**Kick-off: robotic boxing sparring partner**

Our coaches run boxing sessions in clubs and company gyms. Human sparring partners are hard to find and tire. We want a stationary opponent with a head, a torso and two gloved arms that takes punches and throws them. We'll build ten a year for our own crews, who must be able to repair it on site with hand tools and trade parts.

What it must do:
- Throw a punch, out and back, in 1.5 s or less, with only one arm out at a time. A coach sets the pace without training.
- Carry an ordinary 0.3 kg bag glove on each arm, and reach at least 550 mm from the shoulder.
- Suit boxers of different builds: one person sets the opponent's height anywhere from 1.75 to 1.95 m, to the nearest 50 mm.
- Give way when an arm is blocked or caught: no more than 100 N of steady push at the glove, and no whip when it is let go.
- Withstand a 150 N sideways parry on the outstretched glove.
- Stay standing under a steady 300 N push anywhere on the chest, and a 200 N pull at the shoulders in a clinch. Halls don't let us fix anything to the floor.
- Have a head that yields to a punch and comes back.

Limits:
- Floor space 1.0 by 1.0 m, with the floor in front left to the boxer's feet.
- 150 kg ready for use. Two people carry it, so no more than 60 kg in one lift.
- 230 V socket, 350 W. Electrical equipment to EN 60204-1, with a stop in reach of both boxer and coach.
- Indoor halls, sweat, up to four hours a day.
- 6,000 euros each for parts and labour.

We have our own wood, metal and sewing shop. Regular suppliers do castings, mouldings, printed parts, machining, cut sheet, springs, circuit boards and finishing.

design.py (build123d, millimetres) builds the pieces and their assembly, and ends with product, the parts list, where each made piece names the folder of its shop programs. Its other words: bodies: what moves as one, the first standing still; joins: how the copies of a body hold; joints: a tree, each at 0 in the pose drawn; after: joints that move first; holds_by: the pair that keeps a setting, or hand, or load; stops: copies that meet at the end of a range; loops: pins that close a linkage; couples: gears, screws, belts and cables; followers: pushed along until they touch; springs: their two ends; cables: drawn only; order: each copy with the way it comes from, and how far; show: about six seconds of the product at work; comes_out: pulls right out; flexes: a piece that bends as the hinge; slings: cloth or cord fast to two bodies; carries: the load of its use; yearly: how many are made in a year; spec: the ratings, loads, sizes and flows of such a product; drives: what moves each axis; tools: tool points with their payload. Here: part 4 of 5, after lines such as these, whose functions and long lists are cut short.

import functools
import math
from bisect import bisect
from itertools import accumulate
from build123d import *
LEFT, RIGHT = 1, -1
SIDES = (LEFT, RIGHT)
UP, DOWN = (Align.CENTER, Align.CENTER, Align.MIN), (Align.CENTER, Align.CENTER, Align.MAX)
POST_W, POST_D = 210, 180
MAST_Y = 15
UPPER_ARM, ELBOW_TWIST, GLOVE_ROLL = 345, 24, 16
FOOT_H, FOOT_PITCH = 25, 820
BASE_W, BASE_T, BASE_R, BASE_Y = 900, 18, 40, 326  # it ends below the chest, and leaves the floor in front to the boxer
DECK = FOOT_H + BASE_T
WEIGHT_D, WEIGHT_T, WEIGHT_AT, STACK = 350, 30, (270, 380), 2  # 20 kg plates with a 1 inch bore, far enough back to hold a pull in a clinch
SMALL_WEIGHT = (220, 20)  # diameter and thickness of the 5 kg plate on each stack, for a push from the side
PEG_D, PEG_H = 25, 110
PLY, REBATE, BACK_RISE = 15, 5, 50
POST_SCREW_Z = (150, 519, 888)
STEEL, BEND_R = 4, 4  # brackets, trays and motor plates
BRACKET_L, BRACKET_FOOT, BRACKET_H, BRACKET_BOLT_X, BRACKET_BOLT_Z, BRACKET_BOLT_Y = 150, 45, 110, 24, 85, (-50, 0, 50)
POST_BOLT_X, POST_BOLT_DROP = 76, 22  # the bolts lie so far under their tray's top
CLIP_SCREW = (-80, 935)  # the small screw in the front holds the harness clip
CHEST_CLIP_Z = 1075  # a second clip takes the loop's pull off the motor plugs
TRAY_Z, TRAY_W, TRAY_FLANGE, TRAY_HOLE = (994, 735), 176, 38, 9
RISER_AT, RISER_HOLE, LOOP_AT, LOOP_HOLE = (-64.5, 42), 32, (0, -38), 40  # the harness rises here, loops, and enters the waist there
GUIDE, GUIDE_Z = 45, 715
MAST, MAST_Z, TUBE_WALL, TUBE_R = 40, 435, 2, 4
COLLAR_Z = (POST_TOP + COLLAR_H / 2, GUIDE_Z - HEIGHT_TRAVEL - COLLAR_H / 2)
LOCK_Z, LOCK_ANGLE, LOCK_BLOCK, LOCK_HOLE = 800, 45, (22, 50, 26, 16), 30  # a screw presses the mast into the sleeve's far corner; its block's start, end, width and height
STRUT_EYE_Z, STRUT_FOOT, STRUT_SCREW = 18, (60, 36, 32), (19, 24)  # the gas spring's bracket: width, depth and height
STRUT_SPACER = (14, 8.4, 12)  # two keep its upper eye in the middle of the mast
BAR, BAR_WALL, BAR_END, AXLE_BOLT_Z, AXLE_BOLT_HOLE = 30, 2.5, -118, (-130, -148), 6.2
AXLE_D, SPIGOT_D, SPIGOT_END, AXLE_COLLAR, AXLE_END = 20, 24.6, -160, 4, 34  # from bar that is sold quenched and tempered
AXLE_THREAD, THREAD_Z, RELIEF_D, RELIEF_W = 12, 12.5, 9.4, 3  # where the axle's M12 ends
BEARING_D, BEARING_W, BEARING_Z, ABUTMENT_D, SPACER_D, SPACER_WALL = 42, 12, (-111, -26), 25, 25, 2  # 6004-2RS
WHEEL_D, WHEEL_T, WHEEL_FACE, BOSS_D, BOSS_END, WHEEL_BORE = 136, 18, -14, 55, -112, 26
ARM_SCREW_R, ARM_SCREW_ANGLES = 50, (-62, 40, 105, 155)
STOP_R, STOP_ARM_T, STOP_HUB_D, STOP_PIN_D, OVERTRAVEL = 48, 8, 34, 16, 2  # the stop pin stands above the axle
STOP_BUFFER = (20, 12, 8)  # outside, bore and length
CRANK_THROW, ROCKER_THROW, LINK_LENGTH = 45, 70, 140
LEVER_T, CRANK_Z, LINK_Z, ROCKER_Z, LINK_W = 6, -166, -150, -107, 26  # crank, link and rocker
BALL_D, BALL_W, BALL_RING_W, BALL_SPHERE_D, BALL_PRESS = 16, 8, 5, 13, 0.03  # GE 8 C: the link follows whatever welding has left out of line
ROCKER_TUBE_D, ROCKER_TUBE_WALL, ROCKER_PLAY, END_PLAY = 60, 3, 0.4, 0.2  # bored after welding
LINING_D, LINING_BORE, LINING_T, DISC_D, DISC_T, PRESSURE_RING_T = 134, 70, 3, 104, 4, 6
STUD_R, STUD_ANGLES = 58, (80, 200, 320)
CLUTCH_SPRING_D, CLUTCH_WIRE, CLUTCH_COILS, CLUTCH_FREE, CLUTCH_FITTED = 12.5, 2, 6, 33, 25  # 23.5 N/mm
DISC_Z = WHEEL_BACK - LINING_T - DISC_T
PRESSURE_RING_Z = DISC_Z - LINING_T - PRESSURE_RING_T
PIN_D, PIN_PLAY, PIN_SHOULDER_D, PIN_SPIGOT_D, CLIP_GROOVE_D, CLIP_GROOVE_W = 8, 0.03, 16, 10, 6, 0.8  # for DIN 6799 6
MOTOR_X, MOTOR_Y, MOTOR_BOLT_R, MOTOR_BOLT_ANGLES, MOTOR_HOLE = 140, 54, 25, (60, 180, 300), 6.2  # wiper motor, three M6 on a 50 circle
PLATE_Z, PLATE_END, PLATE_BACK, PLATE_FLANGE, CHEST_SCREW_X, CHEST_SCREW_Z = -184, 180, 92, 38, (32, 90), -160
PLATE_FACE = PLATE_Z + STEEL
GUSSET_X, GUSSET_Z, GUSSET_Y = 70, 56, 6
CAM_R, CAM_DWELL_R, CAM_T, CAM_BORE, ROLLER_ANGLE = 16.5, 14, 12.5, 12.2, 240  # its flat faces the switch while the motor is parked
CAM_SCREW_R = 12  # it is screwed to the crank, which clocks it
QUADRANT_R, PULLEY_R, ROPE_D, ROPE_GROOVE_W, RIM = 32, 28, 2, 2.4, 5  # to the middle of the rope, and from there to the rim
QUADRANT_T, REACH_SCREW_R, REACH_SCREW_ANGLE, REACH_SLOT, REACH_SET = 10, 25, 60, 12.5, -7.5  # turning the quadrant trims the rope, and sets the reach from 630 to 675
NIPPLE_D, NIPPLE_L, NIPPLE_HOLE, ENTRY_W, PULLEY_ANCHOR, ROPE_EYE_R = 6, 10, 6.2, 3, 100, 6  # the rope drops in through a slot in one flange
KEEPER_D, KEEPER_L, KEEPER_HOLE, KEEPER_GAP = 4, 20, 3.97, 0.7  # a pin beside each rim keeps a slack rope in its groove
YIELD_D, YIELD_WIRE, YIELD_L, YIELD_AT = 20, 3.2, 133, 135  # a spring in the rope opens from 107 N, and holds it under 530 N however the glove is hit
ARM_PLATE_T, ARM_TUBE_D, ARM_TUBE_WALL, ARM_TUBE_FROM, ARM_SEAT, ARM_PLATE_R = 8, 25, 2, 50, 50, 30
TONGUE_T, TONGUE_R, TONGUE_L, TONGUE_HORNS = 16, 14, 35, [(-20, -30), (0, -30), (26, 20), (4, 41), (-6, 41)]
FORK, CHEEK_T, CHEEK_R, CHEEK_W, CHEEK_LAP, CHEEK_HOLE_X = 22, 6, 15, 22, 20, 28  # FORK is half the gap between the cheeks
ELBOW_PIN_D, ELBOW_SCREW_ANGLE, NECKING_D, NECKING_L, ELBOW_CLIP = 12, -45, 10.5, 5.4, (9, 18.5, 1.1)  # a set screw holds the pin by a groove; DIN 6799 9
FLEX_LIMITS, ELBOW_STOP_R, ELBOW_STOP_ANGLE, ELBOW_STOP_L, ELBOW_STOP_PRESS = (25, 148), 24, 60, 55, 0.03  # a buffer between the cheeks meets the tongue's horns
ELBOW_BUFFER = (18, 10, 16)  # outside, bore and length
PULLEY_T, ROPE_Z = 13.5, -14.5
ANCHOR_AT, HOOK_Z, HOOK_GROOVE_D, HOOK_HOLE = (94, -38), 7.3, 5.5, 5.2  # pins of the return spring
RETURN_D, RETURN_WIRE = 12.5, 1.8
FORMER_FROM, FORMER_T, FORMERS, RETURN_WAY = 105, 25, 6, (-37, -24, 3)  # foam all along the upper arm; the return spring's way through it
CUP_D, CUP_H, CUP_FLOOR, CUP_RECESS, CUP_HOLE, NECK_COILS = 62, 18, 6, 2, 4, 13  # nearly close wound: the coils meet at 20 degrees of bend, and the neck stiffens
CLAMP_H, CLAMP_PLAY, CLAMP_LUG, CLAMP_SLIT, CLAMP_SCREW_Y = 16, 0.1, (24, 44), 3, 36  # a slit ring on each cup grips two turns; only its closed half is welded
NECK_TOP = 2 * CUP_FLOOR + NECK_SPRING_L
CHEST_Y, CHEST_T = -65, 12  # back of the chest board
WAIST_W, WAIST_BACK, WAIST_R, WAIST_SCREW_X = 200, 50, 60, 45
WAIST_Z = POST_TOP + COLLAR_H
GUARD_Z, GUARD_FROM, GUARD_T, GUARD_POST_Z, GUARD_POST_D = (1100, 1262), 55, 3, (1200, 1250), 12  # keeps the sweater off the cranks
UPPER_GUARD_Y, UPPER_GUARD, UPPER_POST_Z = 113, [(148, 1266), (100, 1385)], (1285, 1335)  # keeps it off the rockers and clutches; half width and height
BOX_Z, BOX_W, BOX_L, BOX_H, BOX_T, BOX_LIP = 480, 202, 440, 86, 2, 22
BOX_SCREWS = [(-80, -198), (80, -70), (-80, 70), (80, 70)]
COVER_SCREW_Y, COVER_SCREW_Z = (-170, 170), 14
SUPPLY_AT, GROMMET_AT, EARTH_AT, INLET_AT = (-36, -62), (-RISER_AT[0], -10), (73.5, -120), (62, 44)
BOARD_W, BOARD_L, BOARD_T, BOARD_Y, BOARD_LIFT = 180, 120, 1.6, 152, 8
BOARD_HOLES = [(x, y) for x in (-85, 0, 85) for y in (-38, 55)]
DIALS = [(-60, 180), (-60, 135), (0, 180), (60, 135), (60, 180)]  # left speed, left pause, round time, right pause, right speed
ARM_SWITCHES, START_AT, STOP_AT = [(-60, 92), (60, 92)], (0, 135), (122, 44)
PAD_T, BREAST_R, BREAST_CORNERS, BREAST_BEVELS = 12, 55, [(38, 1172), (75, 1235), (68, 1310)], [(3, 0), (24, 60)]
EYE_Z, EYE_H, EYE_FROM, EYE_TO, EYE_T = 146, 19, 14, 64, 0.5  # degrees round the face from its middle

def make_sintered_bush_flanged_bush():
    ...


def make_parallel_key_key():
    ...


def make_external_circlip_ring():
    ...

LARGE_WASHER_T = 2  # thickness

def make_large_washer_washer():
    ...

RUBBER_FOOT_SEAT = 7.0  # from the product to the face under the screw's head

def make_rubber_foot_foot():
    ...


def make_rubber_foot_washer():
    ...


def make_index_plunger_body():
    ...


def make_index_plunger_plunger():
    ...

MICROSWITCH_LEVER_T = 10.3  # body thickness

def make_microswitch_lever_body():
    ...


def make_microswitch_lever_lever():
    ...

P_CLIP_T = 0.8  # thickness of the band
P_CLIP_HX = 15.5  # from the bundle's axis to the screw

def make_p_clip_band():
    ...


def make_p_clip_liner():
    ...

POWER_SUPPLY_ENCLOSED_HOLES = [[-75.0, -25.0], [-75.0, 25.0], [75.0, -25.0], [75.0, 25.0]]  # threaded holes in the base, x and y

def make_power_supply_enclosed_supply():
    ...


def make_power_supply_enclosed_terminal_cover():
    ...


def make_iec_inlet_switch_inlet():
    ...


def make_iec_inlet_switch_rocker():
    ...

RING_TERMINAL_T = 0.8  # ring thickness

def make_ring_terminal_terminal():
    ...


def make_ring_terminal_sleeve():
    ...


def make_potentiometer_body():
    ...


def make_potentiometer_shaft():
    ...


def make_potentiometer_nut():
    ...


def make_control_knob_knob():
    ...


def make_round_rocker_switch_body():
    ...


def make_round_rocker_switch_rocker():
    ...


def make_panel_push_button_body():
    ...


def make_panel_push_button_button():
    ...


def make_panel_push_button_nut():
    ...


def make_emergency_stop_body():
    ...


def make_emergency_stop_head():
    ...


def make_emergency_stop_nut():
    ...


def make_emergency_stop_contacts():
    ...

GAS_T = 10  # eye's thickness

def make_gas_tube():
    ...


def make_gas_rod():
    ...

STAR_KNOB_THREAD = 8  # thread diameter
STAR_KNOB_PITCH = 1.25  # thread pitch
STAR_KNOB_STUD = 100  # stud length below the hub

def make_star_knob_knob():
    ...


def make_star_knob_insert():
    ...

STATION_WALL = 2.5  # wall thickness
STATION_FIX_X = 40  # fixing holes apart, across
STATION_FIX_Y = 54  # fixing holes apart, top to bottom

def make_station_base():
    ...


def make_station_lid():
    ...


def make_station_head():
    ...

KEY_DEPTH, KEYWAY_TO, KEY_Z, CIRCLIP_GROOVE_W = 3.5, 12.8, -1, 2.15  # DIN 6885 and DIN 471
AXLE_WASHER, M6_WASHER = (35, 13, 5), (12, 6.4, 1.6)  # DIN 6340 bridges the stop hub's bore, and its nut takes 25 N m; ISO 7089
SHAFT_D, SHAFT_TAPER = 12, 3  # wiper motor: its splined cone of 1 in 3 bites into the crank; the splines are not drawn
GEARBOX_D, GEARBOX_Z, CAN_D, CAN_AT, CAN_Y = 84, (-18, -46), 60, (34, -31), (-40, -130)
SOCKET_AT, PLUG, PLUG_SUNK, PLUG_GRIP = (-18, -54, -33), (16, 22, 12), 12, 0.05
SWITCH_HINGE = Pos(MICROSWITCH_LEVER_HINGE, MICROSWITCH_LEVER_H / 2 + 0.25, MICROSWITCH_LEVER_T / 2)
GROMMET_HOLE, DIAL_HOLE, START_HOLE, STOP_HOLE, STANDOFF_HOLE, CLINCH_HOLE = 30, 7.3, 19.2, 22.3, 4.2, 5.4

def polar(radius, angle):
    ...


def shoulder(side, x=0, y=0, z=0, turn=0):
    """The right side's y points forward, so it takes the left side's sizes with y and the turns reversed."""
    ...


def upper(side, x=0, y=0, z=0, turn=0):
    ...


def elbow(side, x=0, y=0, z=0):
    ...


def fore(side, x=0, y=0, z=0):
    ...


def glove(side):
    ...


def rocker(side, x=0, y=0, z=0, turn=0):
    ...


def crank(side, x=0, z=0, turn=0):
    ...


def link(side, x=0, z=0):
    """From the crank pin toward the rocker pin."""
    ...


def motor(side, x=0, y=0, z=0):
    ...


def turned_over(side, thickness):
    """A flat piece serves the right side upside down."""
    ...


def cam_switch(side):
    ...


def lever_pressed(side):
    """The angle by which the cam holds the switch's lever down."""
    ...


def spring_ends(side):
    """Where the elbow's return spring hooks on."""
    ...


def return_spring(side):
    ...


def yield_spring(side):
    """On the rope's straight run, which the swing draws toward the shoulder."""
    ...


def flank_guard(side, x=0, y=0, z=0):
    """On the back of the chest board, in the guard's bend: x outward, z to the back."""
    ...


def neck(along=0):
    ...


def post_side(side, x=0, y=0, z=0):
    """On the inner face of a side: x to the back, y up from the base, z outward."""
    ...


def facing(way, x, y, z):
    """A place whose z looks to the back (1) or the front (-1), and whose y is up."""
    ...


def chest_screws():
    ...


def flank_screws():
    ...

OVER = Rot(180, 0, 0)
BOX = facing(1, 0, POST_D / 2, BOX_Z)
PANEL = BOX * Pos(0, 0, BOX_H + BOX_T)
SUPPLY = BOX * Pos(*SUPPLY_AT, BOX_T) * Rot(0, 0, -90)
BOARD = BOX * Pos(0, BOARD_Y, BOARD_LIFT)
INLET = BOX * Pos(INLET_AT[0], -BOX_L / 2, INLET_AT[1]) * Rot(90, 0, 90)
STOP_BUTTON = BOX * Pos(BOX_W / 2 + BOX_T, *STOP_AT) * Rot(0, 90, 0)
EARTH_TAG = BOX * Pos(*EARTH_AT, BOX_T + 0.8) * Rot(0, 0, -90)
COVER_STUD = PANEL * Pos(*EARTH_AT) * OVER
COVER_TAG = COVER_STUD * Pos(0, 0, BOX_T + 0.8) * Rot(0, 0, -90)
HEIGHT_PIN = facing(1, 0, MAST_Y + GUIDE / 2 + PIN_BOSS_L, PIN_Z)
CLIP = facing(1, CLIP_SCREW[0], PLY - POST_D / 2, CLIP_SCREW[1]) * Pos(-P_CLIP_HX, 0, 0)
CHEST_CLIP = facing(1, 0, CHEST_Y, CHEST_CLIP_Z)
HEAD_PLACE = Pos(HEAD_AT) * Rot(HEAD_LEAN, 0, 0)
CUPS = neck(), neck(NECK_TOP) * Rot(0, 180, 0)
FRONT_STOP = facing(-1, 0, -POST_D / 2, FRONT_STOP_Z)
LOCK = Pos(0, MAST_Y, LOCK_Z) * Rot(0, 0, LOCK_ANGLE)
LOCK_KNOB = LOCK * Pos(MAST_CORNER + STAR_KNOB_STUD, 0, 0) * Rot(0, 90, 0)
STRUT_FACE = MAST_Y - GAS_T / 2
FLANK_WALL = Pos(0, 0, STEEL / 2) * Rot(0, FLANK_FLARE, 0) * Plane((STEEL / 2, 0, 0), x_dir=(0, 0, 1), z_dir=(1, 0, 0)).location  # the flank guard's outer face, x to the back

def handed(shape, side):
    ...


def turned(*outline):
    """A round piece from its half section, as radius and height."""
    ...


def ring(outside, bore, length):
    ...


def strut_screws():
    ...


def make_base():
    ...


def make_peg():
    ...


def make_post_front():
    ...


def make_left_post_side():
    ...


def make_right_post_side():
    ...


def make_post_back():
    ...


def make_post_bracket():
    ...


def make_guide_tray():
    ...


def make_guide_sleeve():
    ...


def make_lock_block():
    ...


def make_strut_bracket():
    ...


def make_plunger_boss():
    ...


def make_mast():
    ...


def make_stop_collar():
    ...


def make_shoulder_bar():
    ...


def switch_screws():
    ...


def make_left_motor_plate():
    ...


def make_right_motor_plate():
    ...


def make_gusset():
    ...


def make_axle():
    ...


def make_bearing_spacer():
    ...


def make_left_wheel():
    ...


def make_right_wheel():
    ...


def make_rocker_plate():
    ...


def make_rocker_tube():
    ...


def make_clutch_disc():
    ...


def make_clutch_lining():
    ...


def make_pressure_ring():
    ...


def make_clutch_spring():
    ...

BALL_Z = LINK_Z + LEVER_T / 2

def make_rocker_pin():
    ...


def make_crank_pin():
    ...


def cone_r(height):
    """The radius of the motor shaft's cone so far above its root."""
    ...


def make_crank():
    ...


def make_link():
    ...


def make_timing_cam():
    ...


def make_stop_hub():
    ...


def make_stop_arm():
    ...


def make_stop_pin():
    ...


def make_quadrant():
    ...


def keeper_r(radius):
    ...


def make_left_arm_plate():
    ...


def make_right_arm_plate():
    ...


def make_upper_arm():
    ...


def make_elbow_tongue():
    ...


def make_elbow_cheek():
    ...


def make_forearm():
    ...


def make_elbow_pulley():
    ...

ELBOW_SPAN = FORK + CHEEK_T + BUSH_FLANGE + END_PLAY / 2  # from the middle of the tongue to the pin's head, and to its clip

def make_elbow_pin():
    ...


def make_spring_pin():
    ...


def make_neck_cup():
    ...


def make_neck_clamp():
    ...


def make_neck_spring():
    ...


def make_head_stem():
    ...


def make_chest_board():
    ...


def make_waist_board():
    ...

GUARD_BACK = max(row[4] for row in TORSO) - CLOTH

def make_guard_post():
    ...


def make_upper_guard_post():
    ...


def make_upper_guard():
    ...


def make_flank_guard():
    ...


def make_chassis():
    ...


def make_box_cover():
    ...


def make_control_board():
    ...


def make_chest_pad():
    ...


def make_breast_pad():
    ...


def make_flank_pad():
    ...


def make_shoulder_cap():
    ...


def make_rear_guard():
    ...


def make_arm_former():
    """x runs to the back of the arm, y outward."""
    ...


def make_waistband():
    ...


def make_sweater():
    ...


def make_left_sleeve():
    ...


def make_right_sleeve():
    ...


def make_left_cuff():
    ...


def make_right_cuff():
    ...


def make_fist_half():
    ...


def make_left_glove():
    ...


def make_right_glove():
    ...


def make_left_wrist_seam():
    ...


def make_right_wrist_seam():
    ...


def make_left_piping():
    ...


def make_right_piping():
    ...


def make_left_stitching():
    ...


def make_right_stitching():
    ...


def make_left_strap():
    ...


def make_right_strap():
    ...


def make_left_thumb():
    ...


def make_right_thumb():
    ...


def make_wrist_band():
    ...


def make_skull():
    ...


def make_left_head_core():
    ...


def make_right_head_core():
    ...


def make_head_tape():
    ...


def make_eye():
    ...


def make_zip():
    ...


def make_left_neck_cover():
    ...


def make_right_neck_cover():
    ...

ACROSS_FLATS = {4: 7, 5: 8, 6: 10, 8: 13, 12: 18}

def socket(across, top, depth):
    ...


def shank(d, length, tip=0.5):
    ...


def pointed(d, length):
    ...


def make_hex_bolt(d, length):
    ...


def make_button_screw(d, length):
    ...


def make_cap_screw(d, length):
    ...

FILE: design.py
def cross_recess(screw, d, top):
    with BuildPart() as recessed:
        add(screw)
        with Locations((0, 0, top), Pos(0, 0, top) * Rot(0, 0, 90)):
            Box(d, 0.2 * d, 0.35 * d, align=DOWN, mode=Mode.SUBTRACT)
    return recessed.part


def make_pan_screw(d, length):
    head, high = {3: (5.6, 2.4), 4: (8, 3.1)}[d]
    return cross_recess(turned(*shank(d, length, 0.4), (d / 2, 0), (head / 2, 0), (head / 2, 0.45 * high), (0.3 * head, high), (0, high)), d, high)


def make_tapping_screw(d, length):
    head, high = 1.9 * d, 0.83 * d
    return cross_recess(turned(*pointed(d, length), (d / 2, 0), (head / 2, 0), (head / 2, 0.55 * high), (0.33 * head, high), (0, high)), d, high)


def make_wood_screw(d, length):
    return cross_recess(turned(*pointed(d, length), (d / 2, -d / 2), (d, 0), (0, 0)), d, 0)


def make_countersunk_screw(d, length):
    blank = turned(*shank(d, length), (d / 2, -0.62 * d), (1.12 * d, 0), (0, 0))
    with BuildPart() as screw:
        add(blank)
        socket(0.65 * d, 0, 0.4 * d)
    return screw.part


def make_set_screw(d, length):
    blank = turned(*shank(d, length), (d / 2, 0), (0, 0))
    with BuildPart() as screw:
        add(blank)
        socket(d / 2, 0, 2.3)
    return screw.part


def make_nut(d, high, insert=0):
    with BuildPart() as nut:
        with BuildSketch():
            RegularPolygon(ACROSS_FLATS[d] / 2, 6, major_radius=False)
        extrude(amount=high)
        if insert:
            Cylinder(0.46 * ACROSS_FLATS[d], high + insert, align=UP)
        Hole(d / 2)
    return nut.part


def make_flange_nut(d):
    """DIN 6923; the teeth under the flange are not drawn"""
    high, flange, edge = {4: (4.6, 10, 0.8), 8: (8, 17.9, 1.2)}[d]
    plain = make_nut(d, high)
    with BuildPart() as nut:
        add(plain)
        Cylinder(flange / 2, edge, align=UP)
        Hole(d / 2)
    return nut.part


def make_dowel(d, length):
    return turned(*[(r, z + length) for r, z in shank(d, length, d / 10)], (d / 2, length - d / 10), (0.4 * d, length), (0, length))


def make_e_clip(groove, outside, thickness):
    rim, mouth = outside / 2, 0.43 * groove
    with BuildPart() as clip:
        with BuildSketch():
            Circle(rim)
            Circle(groove / 2, mode=Mode.SUBTRACT)
            Polygon((0, -mouth), (groove / 2, -mouth), (rim, -1.5 * mouth), (rim, 1.5 * mouth), (groove / 2, mouth), (0, mouth), align=None, mode=Mode.SUBTRACT)
        extrude(amount=thickness)
    return clip.part


def make_bearing_inner():
    return ring(27, AXLE_D, BEARING_W)


def make_bearing_outer():
    return ring(BEARING_D, 27.1, BEARING_W)


def make_link_ball():
    with BuildPart() as ball:
        Sphere(BALL_SPHERE_D / 2 - 0.02)
        Cylinder(BALL_D / 2, BALL_W, mode=Mode.INTERSECT)
        Hole(PIN_D / 2)
    return ball.part


def make_link_race():
    with BuildPart() as race:
        Cylinder(BALL_D / 2, BALL_RING_W)
        Sphere(BALL_SPHERE_D / 2, mode=Mode.SUBTRACT)
    return race.part


def make_weight(d=WEIGHT_D, thick=WEIGHT_T):
    bore, rim, web = PEG_D / 2 + 1, d / 2, thick - 3
    return turned((bore, 0), (rim - 3, 0), (rim, 3), (rim, thick - 3), (rim - 3, thick), (rim - 30, thick), (rim - 33, web), (48, web), (45, thick), (bore, thick))


def make_buffer(outside, bore, length):
    return ring(outside, bore + 0.04, length)


def make_nipple():
    with BuildPart() as nipple:
        Cylinder(NIPPLE_D / 2, NIPPLE_L)
        with Locations(Rot(90, 0, 0)):
            Hole(ROPE_D / 2)
    return nipple.part


def make_rope_stop():
    return ring(8, 3, 8)


def hooked_spring(d, wire, length, pin, twist=0):
    loop = (d - wire) / 2
    first = loop - wire / 2 - pin / 2
    last = length - first
    coils = ring(d, d - 2 * wire, last - first - 2 * loop)
    with BuildPart() as spring:
        with Locations((0, 0, first + loop)):
            add(coils)
        for z, turn, way in ((first, 0, 1), (last, twist, -1)):
            with Locations(Pos(0, 0, z) * Rot(0, 0, turn)):
                with Locations(Rot(90, 0, 0)):
                    Torus(loop, wire / 2)
                with Locations((0, 0, way * loop)):
                    Box(2 * loop, wire / 2, wire / 2)
    return spring.part


def make_yield_spring():
    return hooked_spring(YIELD_D, YIELD_WIRE, YIELD_L - ROPE_D, ROPE_D)


def make_left_return_spring():
    return hooked_spring(RETURN_D, RETURN_WIRE, math.dist(*spring_ends(LEFT)), HOOK_GROOVE_D, ELBOW_TWIST)


def make_right_return_spring():
    return hooked_spring(RETURN_D, RETURN_WIRE, math.dist(*spring_ends(RIGHT)), HOOK_GROOVE_D, -ELBOW_TWIST)


# ---- Bought units
def wiper_motor(side):
    top, bottom = GEARBOX_Z
    with BuildPart() as case:
        with Locations((0, 0, top)):
            Cylinder(GEARBOX_D / 2, top - bottom, align=DOWN)  # worm wheel housing
        with Locations((0, 0, bottom)):
            Cylinder(GEARBOX_D / 2 - 4, 5, align=DOWN)  # lid with the park contacts
        with Locations(Pos(CAN_AT[0], CAN_Y[0], CAN_AT[1]) * Rot(90, 0, 0)):
            Cylinder(13, 75, align=DOWN)  # worm tunnel
            Cone(16, CAN_D / 2, 14, align=DOWN)  # brush housing
            Cylinder(CAN_D / 2, CAN_Y[0] - CAN_Y[1] - 8, align=UP)  # can with the magnets
            Cylinder(10, CAN_Y[0] - CAN_Y[1], align=UP)  # end bush
        with Locations(*[(*polar(MOTOR_BOLT_R, a), 0) for a in MOTOR_BOLT_ANGLES]):
            Cylinder(8, -top, align=DOWN)
            Hole(3, 14)  # M6
        with Locations((0, 0, -1)):
            Cylinder(11, -top, align=DOWN)  # nose with the output bush
        Hole(SHAFT_D / 2 + 0.02, -top + 12)
        with Locations(SOCKET_AT):
            Box(PLUG[0] + 4, 24, PLUG[2] + 4, align=(Align.CENTER, Align.MIN, Align.CENTER))
            Box(PLUG[0] - PLUG_GRIP, PLUG_SUNK, PLUG[2] - PLUG_GRIP, align=(Align.CENTER, Align.MIN, Align.CENTER), mode=Mode.SUBTRACT)
    return handed(case.part, side)


def make_left_motor():
    return wiper_motor(LEFT)


def make_right_motor():
    return wiper_motor(RIGHT)


def make_motor_shaft():
    seat, root, cone = CRANK_Z - PLATE_Z, GEARBOX_Z[0] - 12, LEVER_T - 0.5
    return turned((0, root), (SHAFT_D / 2, root), (SHAFT_D / 2, seat), (cone_r(cone), seat + cone), (4, seat + cone), (4, seat + LEVER_T + 8), (0, seat + LEVER_T + 8))


def make_motor_plug():
    with BuildPart() as plug:
        with Locations((0, PLUG_SUNK, 0)):
            Box(*PLUG, align=(Align.CENTER, Align.MAX, Align.CENTER))
    return plug.part


def snap_bushing(hole, panel):
    barrel, barb = hole / 2 - 0.1, -panel - 0.1
    blank = turned((barrel - 1.4, -11), (barrel - 0.3, -11), (barrel + 0.5, barb), (barrel, barb), (barrel, 0), (barrel + 2, 0), (barrel + 2, 1.5), (barrel - 1.4, 1.5))
    with BuildPart() as bushing:
        add(blank)
        with PolarLocations(barrel, 8):
            Box(5, 1.5, 11, align=DOWN, mode=Mode.SUBTRACT)  # slits between the fingers
    return bushing.part


def make_grommet():
    return snap_bushing(GROMMET_HOLE, BOX_T)


def make_riser_grommet():
    return snap_bushing(RISER_HOLE, STEEL)


def make_loop_grommet():
    return snap_bushing(LOOP_HOLE, STEEL)


def make_standoff():
    return ring(STANDOFF_HOLE, 3, BOARD_LIFT)


def make_earth_stud():
    return turned((0, 0), (2, 0), (2, 11.5), (1.5, 12), (0, 12))


def make_clinch_nut():
    return turned((2, -0.9), (CLINCH_HOLE / 2, -0.9), (CLINCH_HOLE / 2, 0), (3.95, 0), (3.95, 2), (2, 2))


if __name__ == "__main__":
    bolt_8x30, bolt_8x35, bolt_8x55, bolt_6x40 = make_hex_bolt(8, 30), make_hex_bolt(8, 35), make_hex_bolt(8, 55), make_hex_bolt(6, 40)
    wood_screw, wide_washer, locknut_8, locknut_6, nut_4 = make_wood_screw(3.5, 35), make_large_washer_washer(), make_nut(8, 6.8, 2.4), make_nut(6, 5.2, 1.8), make_flange_nut(4)
    bush, e_clip, nipple, spring_pin, washer_6, keeper = make_sintered_bush_flanged_bush(), make_e_clip(CLIP_GROOVE_D, 12, 0.7), make_nipple(), make_spring_pin(), ring(*M6_WASHER), make_dowel(KEEPER_D, KEEPER_L)
    foot, foot_screw, peg, weight, bracket, tray, collar = make_rubber_foot_foot(), make_tapping_screw(5.5, 22), make_peg(), make_weight(), make_post_bracket(), make_guide_tray(), make_stop_collar()
    bar, gusset, axle, key, spacer = make_shoulder_bar(), make_gusset(), make_axle(), make_parallel_key_key(), make_bearing_spacer()
    inner_ring, outer_ring, circlip, stop_hub, stop_arm, stop_pin = make_bearing_inner(), make_bearing_outer(), make_external_circlip_ring(), make_stop_hub(), make_stop_arm(), make_stop_pin()
    rocker_plate, rocker_tube, rocker_pin, ball, race = make_rocker_plate(), make_rocker_tube(), make_rocker_pin(), make_link_ball(), make_link_race()
    disc, lining, pressure_ring, clutch_spring, clutch_stud = make_clutch_disc(), make_clutch_lining(), make_pressure_ring(), make_clutch_spring(), make_countersunk_screw(6, 70)
    shaft, plug, cam, crank_arm, crank_stud, link_bar = make_motor_shaft(), make_motor_plug(), make_timing_cam(), make_crank(), make_crank_pin(), make_link()
    switch, switch_lever, switch_screw, motor_screw, arm_screw = make_microswitch_lever_body(), make_microswitch_lever_lever(), make_pan_screw(3, 14), make_button_screw(6, 14), make_countersunk_screw(6, 20)
    quadrant, arm_tube, tongue, cheek, hairpin, rope_spring = make_quadrant(), make_upper_arm(), make_elbow_tongue(), make_elbow_cheek(), make_forearm(), make_yield_spring()
    pulley, elbow_pin, cup, clamp, rope_stop = make_elbow_pulley(), make_elbow_pin(), make_neck_cup(), make_neck_clamp(), make_rope_stop()
    flank_plate, flank_pad, shoulder_cap, fist_half, upper_post = make_flank_guard(), make_flank_pad(), make_shoulder_cap(), make_fist_half(), make_upper_guard_post()
    guard_post, chest_screw, standoff, clinch_nut = make_guard_post(), make_countersunk_screw(6, 25), make_standoff(), make_clinch_nut()
    dial_body, dial_shaft, dial_nut, knob, arm_switch = make_potentiometer_body(), make_potentiometer_shaft(), make_potentiometer_nut(), make_control_knob_knob(), make_round_rocker_switch_body()
    box_screw, supply_screw, cover_screw, board_screw = make_tapping_screw(4.2, 13), make_pan_screw(4, 5), make_pan_screw(4, 8), make_pan_screw(3, 6)
    former, eye = make_arm_former(), make_eye()

    corners = [(x, y) for x in SIDES for y in SIDES]
    bracket_bolts = [(side, y) for side in SIDES for y in BRACKET_BOLT_Y]
    behind_brackets = [Pos(side * (POST_W / 2 + BRACKET_BOLT_X), y, FOOT_H) * OVER for side, y in bracket_bolts] + [post_side(side, y, BRACKET_BOLT_Z) * OVER for side, y in bracket_bolts]
    studs = [upper(side, *polar(STUD_R, a)) for side in SIDES for a in STUD_ANGLES]
    reach_screws = [shoulder(side, *polar(REACH_SCREW_R, REACH_SET + way * REACH_SCREW_ANGLE), QUADRANT_T / 2 + STOP_ARM_T) for side in SIDES for way in SIDES]
    link_ends = [link(side, x, BALL_Z) for side in SIDES for x in (0, LINK_LENGTH)]
    strut_top, strut_foot = Pos(0, MAST_Y, COLLAR_Z[1]), facing(1, 0, MAST_Y, DECK + STRUT_EYE_Z)
    along_x, flank = Rot(0, 90, 0), POST_W / 2
    chest = facing(-1, 0, CHEST_Y, 0)
    cover_sides = [BOX * Pos(side * BOX_W / 2, y, COVER_SCREW_Z) * Rot(0, side * 90, 0) for side in SIDES for y in COVER_SCREW_Y]

    assembly = Compound(children=[
        Pos(0, 0, FOOT_H) * make_base(),  # Base-1
        *[Pos(x * FOOT_PITCH / 2, BASE_Y + y * FOOT_PITCH / 2, FOOT_H) * foot for x, y in corners],  # Foot
        *[Pos(x * FOOT_PITCH / 2, BASE_Y + y * FOOT_PITCH / 2, FOOT_H) * make_rubber_foot_washer() for x, y in corners],  # Foot washer
        *[Pos(x * FOOT_PITCH / 2, BASE_Y + y * FOOT_PITCH / 2, FOOT_H - RUBBER_FOOT_SEAT) * OVER * foot_screw for x, y in corners],  # Foot screw
        *[Pos(side * WEIGHT_AT[0], WEIGHT_AT[1], FOOT_H) * peg for side in SIDES],  # Peg
        *[Pos(side * WEIGHT_AT[0], WEIGHT_AT[1], DECK + k * WEIGHT_T) * weight for side in SIDES for k in range(STACK)],  # Weight
        *[Pos(side * WEIGHT_AT[0], WEIGHT_AT[1], DECK + STACK * WEIGHT_T) * make_weight(*SMALL_WEIGHT) for side in SIDES],  # Small weight
        *[place * wide_washer for place in behind_brackets],  # Bracket washer
        *[place * Pos(0, 0, LARGE_WASHER_T) * locknut_8 for place in behind_brackets],  # Bracket nut
        *[Pos(side * flank, 0, DECK) * Rot(0, 0, 90 - side * 90) * bracket for side in SIDES],  # Post bracket
        *[Pos(side * (flank + BRACKET_BOLT_X), y, DECK + STEEL) * bolt_8x35 for side, y in bracket_bolts],  # Base bolt
        *[post_side(side, y, BRACKET_BOLT_Z, PLY + STEEL) * bolt_8x35 for side, y in bracket_bolts],  # Bracket bolt
        facing(-1, 0, PLY - POST_D / 2, DECK) * make_post_front(),  # Post front-1
        post_side(LEFT) * make_left_post_side(),  # Left post side-1
        post_side(RIGHT) * make_right_post_side(),  # Right post side-1
        facing(1, 0, POST_D / 2 - PLY, DECK) * make_post_back(),  # Post back-1
        *[post_side(side, (PLY - POST_D) / 2, z - DECK, PLY) * wood_screw for side in SIDES for z in POST_SCREW_Z],  # Side screw
        *[facing(1, side * (flank - PLY / 2), POST_D / 2, z) * wood_screw for side in SIDES for z in POST_SCREW_Z],  # Back screw
        *[Pos(0, 0, z) * tray for z in TRAY_Z],  # Guide tray
        Pos(0, MAST_Y, GUIDE_Z) * make_guide_sleeve(),  # Guide sleeve-1
        *[facing(way, side * POST_BOLT_X, way * POST_D / 2, z - POST_BOLT_DROP) * bolt_8x30 for way in (-1, 1) for z in TRAY_Z for side in SIDES],  # Post bolt
        *[facing(-way, side * POST_BOLT_X, way * (POST_D / 2 - PLY - STEEL), z - POST_BOLT_DROP) * make_nut(8, 6.8) for z in TRAY_Z for way in (-1, 1) for side in SIDES],  # Tray nut
        CLIP * make_p_clip_band(),  # Harness clip-1
        CLIP * make_p_clip_liner(),  # Clip liner-1
        facing(-1, CLIP_SCREW[0], -POST_D / 2, CLIP_SCREW[1]) * make_pan_screw(4, 25),  # Clip screw-1
        CLIP * Pos(P_CLIP_HX, 0, 2 * P_CLIP_T + 0.2) * nut_4,  # Clip nut-1
        HEIGHT_PIN * OVER * make_plunger_boss(),  # Plunger boss-1
        HEIGHT_PIN * make_index_plunger_body(),  # Plunger body-1
        HEIGHT_PIN * make_index_plunger_plunger(),  # Height pin-1
        LOCK * Pos(0, 0, -LOCK_BLOCK[3] / 2) * make_lock_block(),  # Lock block-1
        LOCK_KNOB * make_star_knob_insert(),  # Lock screw-1
        LOCK_KNOB * make_star_knob_knob(),  # Lock knob-1
        Pos(0, STRUT_FACE, DECK) * make_strut_bracket(),  # Strut bracket-1
        *[Pos(x, y, DECK + STEEL) * box_screw for x, y in strut_screws()],  # Strut screw
        strut_foot * Pos(0, 0, -GAS_T / 2 - STEEL) * OVER * make_nut(8, 6.8),  # Strut nut-1
        strut_foot * Pos(0, 0, GAS_T / 2) * make_hex_bolt(8, 25),  # Strut bolt-1
        strut_foot * Rot(0, 0, 90) * make_gas_rod(),  # Gas rod-1
        strut_top * along_x * make_gas_tube(),  # Gas tube-1
        *[strut_top * Rot(0, side * 90, 0) * Pos(0, 0, GAS_T / 2) * ring(*STRUT_SPACER) for side in SIDES],  # Strut spacer
        FRONT_STOP * make_station_base(),  # Front stop base-1
        *[FRONT_STOP * Pos(x * STATION_FIX_X / 2, y * STATION_FIX_Y / 2, STATION_WALL) * box_screw for x, y in corners],  # Front stop screw
        FRONT_STOP * make_station_lid(),  # Front stop lid-1
        FRONT_STOP * make_station_head(),  # Front stop head-1

        Pos(0, MAST_Y, MAST_Z) * make_mast(),  # Mast-1
        *[Pos(0, MAST_Y, z) * collar for z in COLLAR_Z],  # Stop collar
        *[Pos(GUIDE / 2, MAST_Y, z) * along_x * bolt_8x55 for z in COLLAR_Z],  # Collar bolt
        *[Pos(-GUIDE / 2, MAST_Y, z) * along_x * OVER * locknut_8 for z in COLLAR_Z],  # Collar nut
        *[shoulder(side) * bar for side in SIDES],  # Shoulder bar
        shoulder(LEFT, z=PLATE_Z) * make_left_motor_plate(),  # Left motor plate-1
        shoulder(RIGHT, z=PLATE_Z) * make_right_motor_plate(),  # Right motor plate-1
        *[shoulder(side, BAR / 2, GUSSET_Y + STEEL / 2, PLATE_FACE) * Rot(90, 0, 0) * Pos(0, 0, -STEEL / 2) * gusset for side in SIDES],  # Gusset
        *[facing(1, 0, MAST_Y + MAST / 2, z) * guard_post for z in GUARD_POST_Z],  # Guard post
        *[facing(1, 0, MAST_Y + MAST / 2, z) * upper_post for z in UPPER_POST_Z],  # Upper guard post
        *[shoulder(side) * axle for side in SIDES],  # Axle
        *[shoulder(side, 0, -BAR / 2, z) * Rot(side * 90, 0, 0) * bolt_6x40 for side in SIDES for z in AXLE_BOLT_Z],  # Axle bolt
        *[shoulder(side, 0, BAR / 2, z) * Rot(-side * 90, 0, 0) * locknut_6 for side in SIDES for z in AXLE_BOLT_Z],  # Axle bolt nut
        *[shoulder(side, z=z) * inner_ring for side in SIDES for z in BEARING_Z],  # Bearing inner
        *[shoulder(side, z=z) * outer_ring for side in SIDES for z in BEARING_Z],  # Bearing outer
        *[shoulder(side, z=BEARING_Z[0] + BEARING_W) * spacer for side in SIDES],  # Bearing spacer
        *[shoulder(side, AXLE_D / 2 - KEY_DEPTH, 0, KEY_Z) * along_x * key for side in SIDES],  # Key
        *[shoulder(side) * stop_hub for side in SIDES],  # Stop hub
        *[shoulder(side, z=QUADRANT_T / 2) * stop_arm for side in SIDES],  # Stop arm
        *[shoulder(side, turn=REACH_SET) * quadrant for side in SIDES],  # Quadrant
        *[place * washer_6 for place in reach_screws],  # Reach washer
        *[place * Pos(0, 0, M6_WASHER[2]) * make_cap_screw(6, 18) for place in reach_screws],  # Reach screw
        *[shoulder(side, -STOP_R, 0, QUADRANT_T / 2 + STOP_ARM_T) * OVER * stop_pin for side in SIDES],  # Stop pin
        *[shoulder(side, -STOP_R, 0, WHEEL_FACE + 0.5) * make_buffer(*STOP_BUFFER) for side in SIDES],  # Stop buffer
        *[shoulder(side, turn=180 + REACH_SET) * Pos(QUADRANT_R, 0) * nipple for side in SIDES],  # Shoulder nipple
        *[shoulder(side, z=QUADRANT_T / 2 + STOP_ARM_T) * ring(*AXLE_WASHER) for side in SIDES],  # Axle washer
        *[shoulder(side, z=QUADRANT_T / 2 + STOP_ARM_T + AXLE_WASHER[2]) * make_nut(AXLE_THREAD, 10.8, 3.6) for side in SIDES],  # Axle nut

        motor(LEFT) * make_left_motor(),  # Left motor-1
        motor(RIGHT) * make_right_motor(),  # Right motor-1
        crank(LEFT, z=PLATE_Z) * shaft,  # Left motor shaft-1
        crank(RIGHT, z=PLATE_Z) * shaft,  # Right motor shaft-1
        *[motor(side, *polar(MOTOR_BOLT_R, a), STEEL) * motor_screw for side in SIDES for a in MOTOR_BOLT_ANGLES],  # Motor screw
        *[motor(side, *SOCKET_AT) * turned_over(side, 0) * plug for side in SIDES],  # Motor plug
        *[cam_switch(side) * switch for side in SIDES],  # Cam switch
        *[cam_switch(side) * SWITCH_HINGE * Rot(0, 0, -lever_pressed(side)) * SWITCH_HINGE.inverse() * switch_lever for side in SIDES],  # Cam switch lever
        *[shoulder(side, at.X, at.Y, PLATE_FACE + MICROSWITCH_LEVER_T) * switch_screw for side in SIDES for at in switch_screws()],  # Switch screw
        *[crank(side, z=CRANK_Z - CAM_T, turn=ROLLER_ANGLE - 180) * cam for side in SIDES],  # Timing cam
        *[crank(side, CAM_SCREW_R, CRANK_Z + LEVER_T) * make_countersunk_screw(4, 16) for side in SIDES],  # Cam screw
        *[crank(side, z=CRANK_Z) * crank_arm for side in SIDES],  # Crank
        *[crank(side, CRANK_THROW, CRANK_Z + LEVER_T) * crank_stud for side in SIDES],  # Crank pin
        *[crank(side, z=CRANK_Z + LEVER_T) * make_flange_nut(8) for side in SIDES],  # Crank nut
        *[link(side, z=LINK_Z) * link_bar for side in SIDES],  # Link
        *[place * race for place in link_ends],  # Link race
        *[place * ball for place in link_ends],  # Link ball
        *[crank(side, CRANK_THROW, BALL_Z + BALL_W / 2 + END_PLAY) * e_clip for side in SIDES],  # Crank clip
        *[rocker(side, ROCKER_THROW, 0, BALL_Z - BALL_W / 2 - END_PLAY) * OVER * e_clip for side in SIDES],  # Rocker clip
        *[rocker(side, z=ROCKER_Z) * turned_over(side, LEVER_T) * rocker_plate for side in SIDES],  # Rocker plate
        *[rocker(side, z=ROCKER_Z) * rocker_tube for side in SIDES],  # Rocker tube
        *[rocker(side, ROCKER_THROW, 0, ROCKER_Z) * OVER * rocker_pin for side in SIDES],  # Rocker pin
        *[rocker(side, z=DISC_Z) * disc for side in SIDES],  # Clutch disc

        upper(LEFT) * make_left_wheel(),  # Left wheel-1
        upper(RIGHT) * make_right_wheel(),  # Right wheel-1
        *[place * Pos(0, 0, WHEEL_FACE) * clutch_stud for place in studs],  # Clutch stud
        *[upper(side, z=z, turn=STUD_ANGLES[0]) * lining for side in SIDES for z in (DISC_Z + DISC_T, DISC_Z - LINING_T)],  # Clutch lining
        *[upper(side, z=PRESSURE_RING_Z, turn=STUD_ANGLES[0]) * pressure_ring for side in SIDES],  # Pressure ring
        *[place * Pos(0, 0, PRESSURE_RING_Z - CLUTCH_FITTED) * clutch_spring for place in studs],  # Clutch spring
        *[place * Pos(0, 0, PRESSURE_RING_Z - CLUTCH_FITTED) * OVER * washer_6 for place in studs],  # Clutch washer
        *[place * Pos(0, 0, PRESSURE_RING_Z - CLUTCH_FITTED - M6_WASHER[2]) * OVER * locknut_6 for place in studs],  # Clutch nut
        *[upper(side, z=ROCKER_Z - END_PLAY) * OVER * circlip for side in SIDES],  # Circlip
        upper(LEFT, z=WHEEL_FACE) * make_left_arm_plate(),  # Left arm plate-1
        upper(RIGHT, z=WHEEL_FACE) * make_right_arm_plate(),  # Right arm plate-1
        *[upper(side, *polar(ARM_SCREW_R, a), WHEEL_FACE + ARM_PLATE_T) * arm_screw for side in SIDES for a in ARM_SCREW_ANGLES],  # Arm screw
        *[upper(side, 0, keeper_r(QUADRANT_R), WHEEL_FACE) * keeper for side in SIDES],  # Shoulder keeper
        *[yield_spring(side) * rope_spring for side in SIDES],  # Yield spring
        *[upper(side, ARM_TUBE_FROM) * along_x * arm_tube for side in SIDES],  # Upper arm
        *[elbow(side, z=-TONGUE_T / 2) * turned_over(side, TONGUE_T) * tongue for side in SIDES],  # Elbow tongue
        *[elbow(side, 0, keeper_r(PULLEY_R), ROPE_Z - 3) * keeper for side in SIDES],  # Elbow keeper
        *[fore(side, z=way * (FORK + CHEEK_T)) * Rot(90 - way * 90, 0, 0) * bush for side in SIDES for way in (1, -1)],  # Elbow bush
        *[upper(side, *ANCHOR_AT, WHEEL_FACE + ARM_PLATE_T) * spring_pin for side in SIDES],  # Upper spring pin
        *[fore(side, CHEEK_HOLE_X, 0, FORK) * OVER * spring_pin for side in SIDES],  # Lower spring pin
        return_spring(LEFT) * make_left_return_spring(),  # Left return spring-1
        return_spring(RIGHT) * make_right_return_spring(),  # Right return spring-1
        *[fore(side) * hairpin for side in SIDES],  # Forearm
        *[fore(side, z=z) * turned_over(side, CHEEK_T) * cheek for side in SIDES for z in (FORK, -FORK - CHEEK_T)],  # Elbow cheek
        *[fore(side) * pulley for side in SIDES],  # Elbow pulley
        *[fore(side) * Rot(0, 0, side * PULLEY_ANCHOR) * Pos(PULLEY_R, 0, ROPE_Z) * nipple for side in SIDES],  # Elbow nipple
        *[fore(side, *polar(ELBOW_STOP_R, ELBOW_STOP_ANGLE), -ELBOW_STOP_L / 2) * make_dowel(ELBOW_BUFFER[1], ELBOW_STOP_L) for side in SIDES],  # Elbow stop
        *[fore(side, *polar(ELBOW_STOP_R, ELBOW_STOP_ANGLE), PULLEY_T - FORK) * make_buffer(*ELBOW_BUFFER) for side in SIDES],  # Elbow buffer
        *[elbow(side) * elbow_pin for side in SIDES],  # Elbow pin
        *[elbow(side) * Rot(0, 0, side * ELBOW_SCREW_ANGLE) * Pos(NECKING_D / 2 + 8, 0) * along_x * make_set_screw(5, 8) for side in SIDES],  # Elbow screw
        *[elbow(side, z=ELBOW_SPAN) * make_e_clip(*ELBOW_CLIP) for side in SIDES],  # Elbow clip

        *[place * cup for place in CUPS],  # Neck cup

        *[place * Pos(0, 0, CUP_H) * clamp for place in CUPS],  # Neck clamp
        *[place * Pos(CLAMP_LUG[0] / 2, CLAMP_SCREW_Y, CUP_H + CLAMP_H / 2) * along_x * make_cap_screw(6, 25) for place in CUPS],  # Cup screw
        neck(CUP_FLOOR) * make_neck_spring(),  # Neck spring-1
        *[place * Pos(0, 0, CUP_RECESS) * OVER * rope_stop for place in CUPS],  # Rope stop
        neck(NECK_TOP - CUP_RECESS) * make_head_stem(),  # Head stem-1
        Pos(0, 0, WAIST_Z) * make_waist_board(),  # Waist board-1
        chest * make_chest_board(),  # Chest board-1
        *[chest * Pos(at.X, at.Z, CHEST_T) * chest_screw for at in chest_screws()],  # Chest screw
        *[facing(1, at.X, CHEST_Y + STEEL, at.Z) * make_nut(6, 5.2) for at in chest_screws()],  # Chest nut
        CHEST_CLIP * make_p_clip_band(),  # Harness clip-2
        CHEST_CLIP * make_p_clip_liner(),  # Clip liner-2
        chest * Pos(-P_CLIP_HX, CHEST_CLIP_Z, CHEST_T) * make_countersunk_screw(4, 20),  # Chest clip screw-1
        CHEST_CLIP * Pos(P_CLIP_HX, 0, 2 * P_CLIP_T + 0.2) * nut_4,  # Clip nut-2
        *[chest * Pos(side * WAIST_SCREW_X, WAIST_Z + PLY / 2, CHEST_T) * wood_screw for side in SIDES],  # Waist screw
        *[flank_guard(side) * flank_plate for side in SIDES],  # Flank guard
        *[chest * Pos(at.X, at.Z, CHEST_T) * make_countersunk_screw(5, 25) for at in flank_screws()],  # Flank screw
        *[facing(1, at.X, CHEST_Y + STEEL, at.Z) * make_nut(5, 4.7, 1.5) for at in flank_screws()],  # Flank nut
        *[flank_guard(side) * FLANK_WALL * Rot(90, 0, 0) * flank_pad for side in SIDES],  # Flank pad
        chest * Pos(0, 0, CHEST_T) * make_chest_pad(),  # Chest pad-1
        chest * Pos(0, 0, CHEST_T + PAD_T) * make_breast_pad(),  # Breast pad-1
        Pos() * make_rear_guard(),  # Rear guard-1
        *[facing(1, 0, GUARD_BACK, z) * make_countersunk_screw(4, 12) for z in GUARD_POST_Z],  # Guard screw
        facing(1, 0, UPPER_GUARD_Y, 0) * make_upper_guard(),  # Upper guard-1
        *[facing(1, 0, UPPER_GUARD_Y + GUARD_T, z) * make_pan_screw(4, 12) for z in UPPER_POST_Z],  # Upper guard screw
        *[upper(side) * shoulder_cap for side in SIDES],  # Shoulder cap
        *[fore(side) * Rot(way * 90, 0, 0) * fist_half for side in SIDES for way in SIDES],  # Fist half
        *[upper(side, FORMER_FROM + (k + (side == RIGHT)) * FORMER_T) * Plane((0, 0, 0), x_dir=(0, side, 0), z_dir=(side, 0, 0)).location * former for side in SIDES for k in range(FORMERS)],  # Arm former
        Pos() * make_sweater(),  # Sweater-1
        Pos() * make_waistband(),  # Waistband-1
        upper(LEFT) * make_left_sleeve(),  # Left sleeve-1
        upper(RIGHT) * make_right_sleeve(),  # Right sleeve-1
        fore(LEFT) * make_left_cuff(),  # Left cuff-1
        fore(RIGHT) * make_right_cuff(),  # Right cuff-1
        glove(LEFT) * make_left_glove(),  # Left glove-1
        glove(RIGHT) * make_right_glove(),  # Right glove-1
        glove(LEFT) * make_left_stitching(),  # Left stitching-1
        glove(RIGHT) * make_right_stitching(),  # Right stitching-1
        glove(LEFT) * make_left_wrist_seam(),  # Left wrist seam-1
        glove(RIGHT) * make_right_wrist_seam(),  # Right wrist seam-1
        glove(LEFT) * make_left_piping(),  # Left piping-1
        glove(RIGHT) * make_right_piping(),  # Right piping-1
        glove(LEFT) * make_left_strap(),  # Left strap-1
        glove(RIGHT) * make_right_strap(),  # Right strap-1
        glove(LEFT) * make_left_thumb(),  # Left thumb-1
        glove(RIGHT) * make_right_thumb(),  # Right thumb-1
        fore(LEFT) * make_wrist_band(),  # Wrist band-1
        HEAD_PLACE * make_skull(),  # Skull-1
        HEAD_PLACE * make_left_head_core(),  # Left head core-1
        HEAD_PLACE * make_right_head_core(),  # Right head core-1
        HEAD_PLACE * make_head_tape(),  # Head tape-1
        *[HEAD_PLACE * Pos(0, 0, EYE_Z) * Rot(0, 0, start - 90) * eye for start in (EYE_FROM, -EYE_TO)],  # Eye
        HEAD_PLACE * make_left_neck_cover(),  # Left neck cover-1
        HEAD_PLACE * make_right_neck_cover(),  # Right neck cover-1
        HEAD_PLACE * make_zip(),  # Zip-1

        BOX * make_chassis(),  # Chassis-1
        *[BOX * Pos(x, y, BOX_T) * box_screw for x, y in BOX_SCREWS],  # Box screw
        *[place * Pos(0, 0, -BOX_T) * OVER * clinch_nut for place in cover_sides],  # Clinch nut
        *[BOX * Pos(x, BOARD_Y + y) * standoff for x, y in BOARD_HOLES],  # Standoff
        *[place * make_earth_stud() for place in (BOX * Pos(*EARTH_AT), COVER_STUD)],  # Earth stud
        *[tag * OVER * ring(9, 4.3, 0.8) for tag in (EARTH_TAG, COVER_TAG)],  # Earth washer
        *[tag * make_ring_terminal_terminal() for tag in (EARTH_TAG, COVER_TAG)],  # Earth tag
        *[tag * make_ring_terminal_sleeve() for tag in (EARTH_TAG, COVER_TAG)],  # Tag sleeve
        *[tag * Pos(0, 0, RING_TERMINAL_T) * nut_4 for tag in (EARTH_TAG, COVER_TAG)],  # Earth nut
        BOX * Pos(*GROMMET_AT, BOX_T) * make_grommet(),  # Grommet-1
        Pos(*RISER_AT, TRAY_Z[1]) * make_riser_grommet(),  # Riser grommet-1
        Pos(*LOOP_AT, TRAY_Z[0]) * make_loop_grommet(),  # Loop grommet-1
        SUPPLY * make_power_supply_enclosed_supply(),  # Power supply-1
        SUPPLY * make_power_supply_enclosed_terminal_cover(),  # Terminal cover-1
        *[SUPPLY * Pos(x, y, -BOX_T) * OVER * supply_screw for x, y in POWER_SUPPLY_ENCLOSED_HOLES],  # Supply screw
        INLET * make_iec_inlet_switch_inlet(),  # Mains inlet-1
        INLET * make_iec_inlet_switch_rocker(),  # Mains rocker-1
        BOARD * make_control_board(),  # Control board-1
        *[BOARD * Pos(x, y, BOARD_T) * board_screw for x, y in BOARD_HOLES],  # Board screw
        BOX * make_box_cover(),  # Box cover-1
        *[place * Pos(0, 0, BOX_T) * cover_screw for place in cover_sides],  # Cover screw
        *[PANEL * Pos(x, y, -BOX_T) * dial_body for x, y in DIALS],  # Dial
        *[PANEL * Pos(x, y, -BOX_T) * dial_shaft for x, y in DIALS],  # Dial shaft
        *[PANEL * Pos(x, y, -BOX_T) * dial_nut for x, y in DIALS],  # Dial nut
        *[PANEL * Pos(x, y, 5) * knob for x, y in DIALS],  # Knob
        *[PANEL * Pos(x, y) * arm_switch for x, y in ARM_SWITCHES],  # Arm switch
        *[PANEL * Pos(x, y) * make_round_rocker_switch_rocker() for x, y in ARM_SWITCHES],  # Arm rocker
        PANEL * Pos(*START_AT) * make_panel_push_button_body(),  # Start switch-1
        PANEL * Pos(*START_AT) * make_panel_push_button_button(),  # Start button-1
        PANEL * Pos(*START_AT) * make_panel_push_button_nut(),  # Start nut-1
        STOP_BUTTON * make_emergency_stop_body(),  # Stop body-1
        STOP_BUTTON * make_emergency_stop_head(),  # Stop head-1
        STOP_BUTTON * make_emergency_stop_nut(),  # Stop nut-1
        STOP_BUTTON * make_emergency_stop_contacts(),  # Stop contacts-1
    ])


# ---- Product
HAND = {LEFT: "left", RIGHT: "right"}
X, Y, Z = (1, 0, 0), (0, 1, 0), (0, 0, 1)
S355, ACETAL, PLYWOOD = "structural steel S355", "acetal (POM)", "plywood"


def copies(name, count):
    return [f"{name}-{k + 1}" for k in range(count)]


def of(side, name, each=1):
    """The copies on one side: the left arm's are numbered first."""
    return copies(name, 2 * each)[:each] if side == LEFT else copies(name, 2 * each)[each:]


def own(side, name):
    return f"{HAND[side].capitalize()} {name}-1"


def at(place, *point):
    return [round(v, 3) for v in (place * Pos(*point or (0, 0, 0))).position]


def way(place, direction, sign=1):
    return [round(sign * v, 6) for v in (place * Pos(*direction)).position - place.position]


def put(names, direction=None, travel=0, **more):
    return {"put": [names] if isinstance(names, str) else names, **({"from": list(direction), "travel": travel} if direction else {}), **more}


def group(name, steps, direction=None, travel=0):
    return [{"group": name, "steps": steps}, put(f"@{name}", direction, travel)]


def made(material, finish, *names, **more):
    return {name: {"folder": name.lower().replace(" ", "_"), "material": material, "finish": finish, **more} for name in names}


def standard(size, *names):
    return {name: {"bought": size} for name in names}


def unit(what, material, finish, grams, *names, **more):
    return {name: {"bought": what, "material": material, "finish": finish, "grams": grams, **more} for name in names}


def thread(male, d, pitch, start, end):
    return {"male": male, "d": d, "pitch": pitch, "from": list(start), "to": list(end)}


def motor_pieces(side):
    what = f"windscreen wiper motor with worm gear, 12 V 50 rpm, 6 N m, 25 N m and 20 A stalled, changeover park switch, insulated return, {HAND[side]}-hand"
    bosses = [(x, side * y) for x, y in (polar(MOTOR_BOLT_R, a) for a in MOTOR_BOLT_ANGLES)]
    nut_seat = CRANK_Z - PLATE_Z + LEVER_T
    return {**unit(what, "aluminium", "grey paint", 1900, own(side, "motor")[:-2], threads=[thread(False, 6, 1, (x, y, 0), (x, y, -14)) for x, y in bosses]),
            **unit(what, "steel C45", "bright steel", 50, own(side, "motor shaft")[:-2], threads=[thread(True, 8, 1.25, (0, 0, nut_seat - 0.5), (0, 0, nut_seat + 8))])}


POT, STOP, START = "rotary potentiometer 16 mm, 100k linear, D shaft 20, M7", "emergency stop button 22 mm, 40 mm head, twist release, 1 NC", "panel push button 19 mm, momentary, raised, 5 A"
MICROSWITCH, SWEATER, MITT = "lever microswitch V3, roller lever 25 mm, 5 A 250 V", "knitted crew-neck sweater, size M", "pair of boxing bag gloves, 10 oz"
FOOT, PLUNGER, P_CLIP = "rubber foot 50 x 25, screw hole M6, 68 kg", "index plunger M16x1.5, pin 10, travel 8, with rest position", "P-clip 20 mm, band 12 wide, rubber-lined steel, M5"
PSU, IEC = "enclosed power supply 12 V 350 W, 29 A, 215 x 115 x 30", "IEC appliance inlet with switch and fuse, C14, 10 A, snap-in, 2 mm"
TAG, ROCKER = "crimp ring terminal M4, blue, 1.5-2.5 mm2", "round rocker switch, hole 20, on-off, 6 A 250 V"
STRUT, STAR_KNOB = "gas spring 8/18 with eyes, stroke 300, 685 long, 200 N", "star knob 40 with stud M8 x 100"
STATION, LINK_END = "emergency stop station 68 x 68, 40 mm head, twist release, 1 NC", "spherical plain bearing GE 8 C, 8 x 16 x 8, PTFE-lined"
PIECES = {
    **made(PLYWOOD, "birch plywood", "Base", "Post front", "Left post side", "Right post side", "Post back", "Chest board", "Waist board"),
    **made("beech", "beech", "Peg"), **made("pine", "pine", "Skull"),
    **made(S355, "zinc steel", "Post bracket", "Guide tray", "Guide sleeve", "Plunger boss", "Lock block", "Strut bracket", "Stop collar", "Mast", "Shoulder bar", "Left motor plate", "Right motor plate", "Gusset"),
    **made(S355, "zinc steel", "Guard post", "Upper guard post", "Neck cup", "Neck clamp", "Head stem", "Stop hub", "Stop arm", "Stop pin"),
    **made(S355, "zinc steel", "Crank", "Crank pin", "Link", "Rocker plate", "Rocker tube", "Rocker pin", "Pressure ring", "Bearing spacer"),
    **made("stainless steel 304", "stainless steel", "Clutch disc"), **made("phenolic laminate", "brown plastic", "Clutch lining"),
    **made(S355, "#1c2430 paint", "Left arm plate", "Right arm plate", "Upper arm", "Elbow tongue", "Elbow cheek", "Forearm"),
    **{name: {"folder": "spring_pin", "material": S355, "finish": "#1c2430 paint"} for name in ("Upper spring pin", "Lower spring pin")},
    # Zinc flake, as plating can embrittle hard steel; seats and the elbow pins' running faces are masked
    **made("alloy steel 42CrMo4", "zinc steel", "Axle", "Elbow pin"),
    **made("aluminium 7075-T6", "aluminium", "Quadrant", "Elbow pulley"),
    **made(ACETAL, "black plastic", "Left wheel", "Right wheel"),
    **made(ACETAL, "white plastic", "Timing cam"),
    **made("spring steel", "zinc steel", "Clutch spring", "Neck spring"),  # zinc flake too
    **made("aluminium 5052-H32", "aluminium", "Chassis", "Box cover", "Flank guard", "Upper guard"),
    **made("FR4", "green plastic", "Control board"),
    **made("foam", "grey foam", "Chest pad", "Breast pad", "Flank pad", "Shoulder cap", "Arm former", "Fist half", "Left head core", "Right head core"),
    **made("HDPE", "white plastic", "Rear guard"),
    **unit(SWEATER, "fabric", "#26262a fabric", 195, "Sweater"), **unit(SWEATER, "fabric", "#26262a fabric", 25, "Waistband"),
    **unit(SWEATER, "fabric", "#26262a fabric", 60, "Left sleeve", "Right sleeve", "Left cuff", "Right cuff"),
    **unit(MITT, "foam", "#1c1c20 leather", 270, "Left glove", "Right glove"),
    **unit(MITT, "fabric", "white fabric", 1, "Left stitching", "Right stitching", "Left wrist seam", "Right wrist seam"), **unit(MITT, "fabric", "#1c1c20 leather", 3, "Left piping", "Right piping"),
    **unit(MITT, "fabric", "white fabric", 6, "Left strap", "Right strap"), **unit(MITT, "foam", "#f2f2f2 leather", 8, "Left thumb", "Right thumb"),
    **unit("cloth adhesive tape 9 mm wide", "fabric", "#1440a8 fabric", 10, "Wrist band"),
    **unit("zip No. 5 on cloth tape, nickel teeth, 100 mm", "fabric", "nickel", 8, "Zip"),
    **made("fabric", "#14389c fabric", "Eye", "Left neck cover", "Right neck cover"),
    **unit("PVC adhesive tape 50 mm wide", "PVC", "gloss black plastic", 120, "Head tape", flexible=True),
    **standard("ISO10642 M4x12", "Guard screw"), **standard("ISO7045 M4x12", "Upper guard screw"), **standard("ISO10642 M4x20", "Chest clip screw"),
    **motor_pieces(LEFT), **motor_pieces(RIGHT),
    **unit("6-way keyed plug for a wiper motor, 25 A", "pa6", "black plastic", 8, "Motor plug"),
    **unit(MICROSWITCH, "pbt", "black plastic", 6.1, "Cam switch"),
    **unit(MICROSWITCH, "stainless steel 304", "stainless steel", 0.8, "Cam switch lever"),
    **unit("tension spring 1.8 x 12.5 x 185 with hooks, 0.94 N/mm, 26 N initial tension, black oxide", "spring steel", "blackened steel", 64, "Left return spring", "Right return spring"),
    **unit("tension spring 3.2 x 20 x 133 with hooks, 7 N/mm, 107 N initial tension, black oxide", "spring steel", "blackened steel", 112, "Yield spring"),
    **unit("flanged sintered bush 12 x 18 x 8, flange 24 x 3", "sintered bronze", "bronze", 11.5, "Elbow bush"),
    **unit(LINK_END, "bearing steel 100Cr6", "bright steel", 4, "Link race", "Link ball"),
    **unit("parallel key DIN6885 A 6 x 6 x 22, steel C45", "steel C45", "bright steel", 5.8, "Key"),
    **unit("shaft circlip DIN 471 55 x 2, groove 52 x 2.15", "spring steel", "blackened steel", 11.4, "Circlip", flexible=True),
    **unit("rubber sleeve 12 x 20 x 8, 90 Shore A", "rubber", "black rubber", 2, "Stop buffer"), **unit("rubber sleeve 10 x 18 x 16, 90 Shore A", "rubber", "black rubber", 3.4, "Elbow buffer"),
    **unit("hardened dowel pin ISO 8734, 10 m6 x 55", "bearing steel 100Cr6", "bright steel", 33.6, "Elbow stop"),
    **standard("ISO2338 4x20", "Shoulder keeper", "Elbow keeper"),
    **unit(STRUT, "steel", "black paint", 200, "Gas tube"), **unit(STRUT, "steel", "chrome", 140, "Gas rod"), **unit("nylon spacer 8.4 x 14 x 12", "pa6", "white plastic", 1.3, "Strut spacer"),
    **unit(STAR_KNOB, "pa6", "black plastic", 14, "Lock knob"),
    **unit(STAR_KNOB, "zinc steel", "zinc steel", 48, "Lock screw", threads=[thread(True, STAR_KNOB_THREAD, STAR_KNOB_PITCH, (0, 0, 0), (0, 0, -STAR_KNOB_STUD))]),
    **unit(STATION, "pc", "grey plastic", 35, "Front stop base"), **unit(STATION, "pc", "yellow plastic", 65, "Front stop lid"), **unit(STATION, "pa6", "red plastic", 14, "Front stop head"),
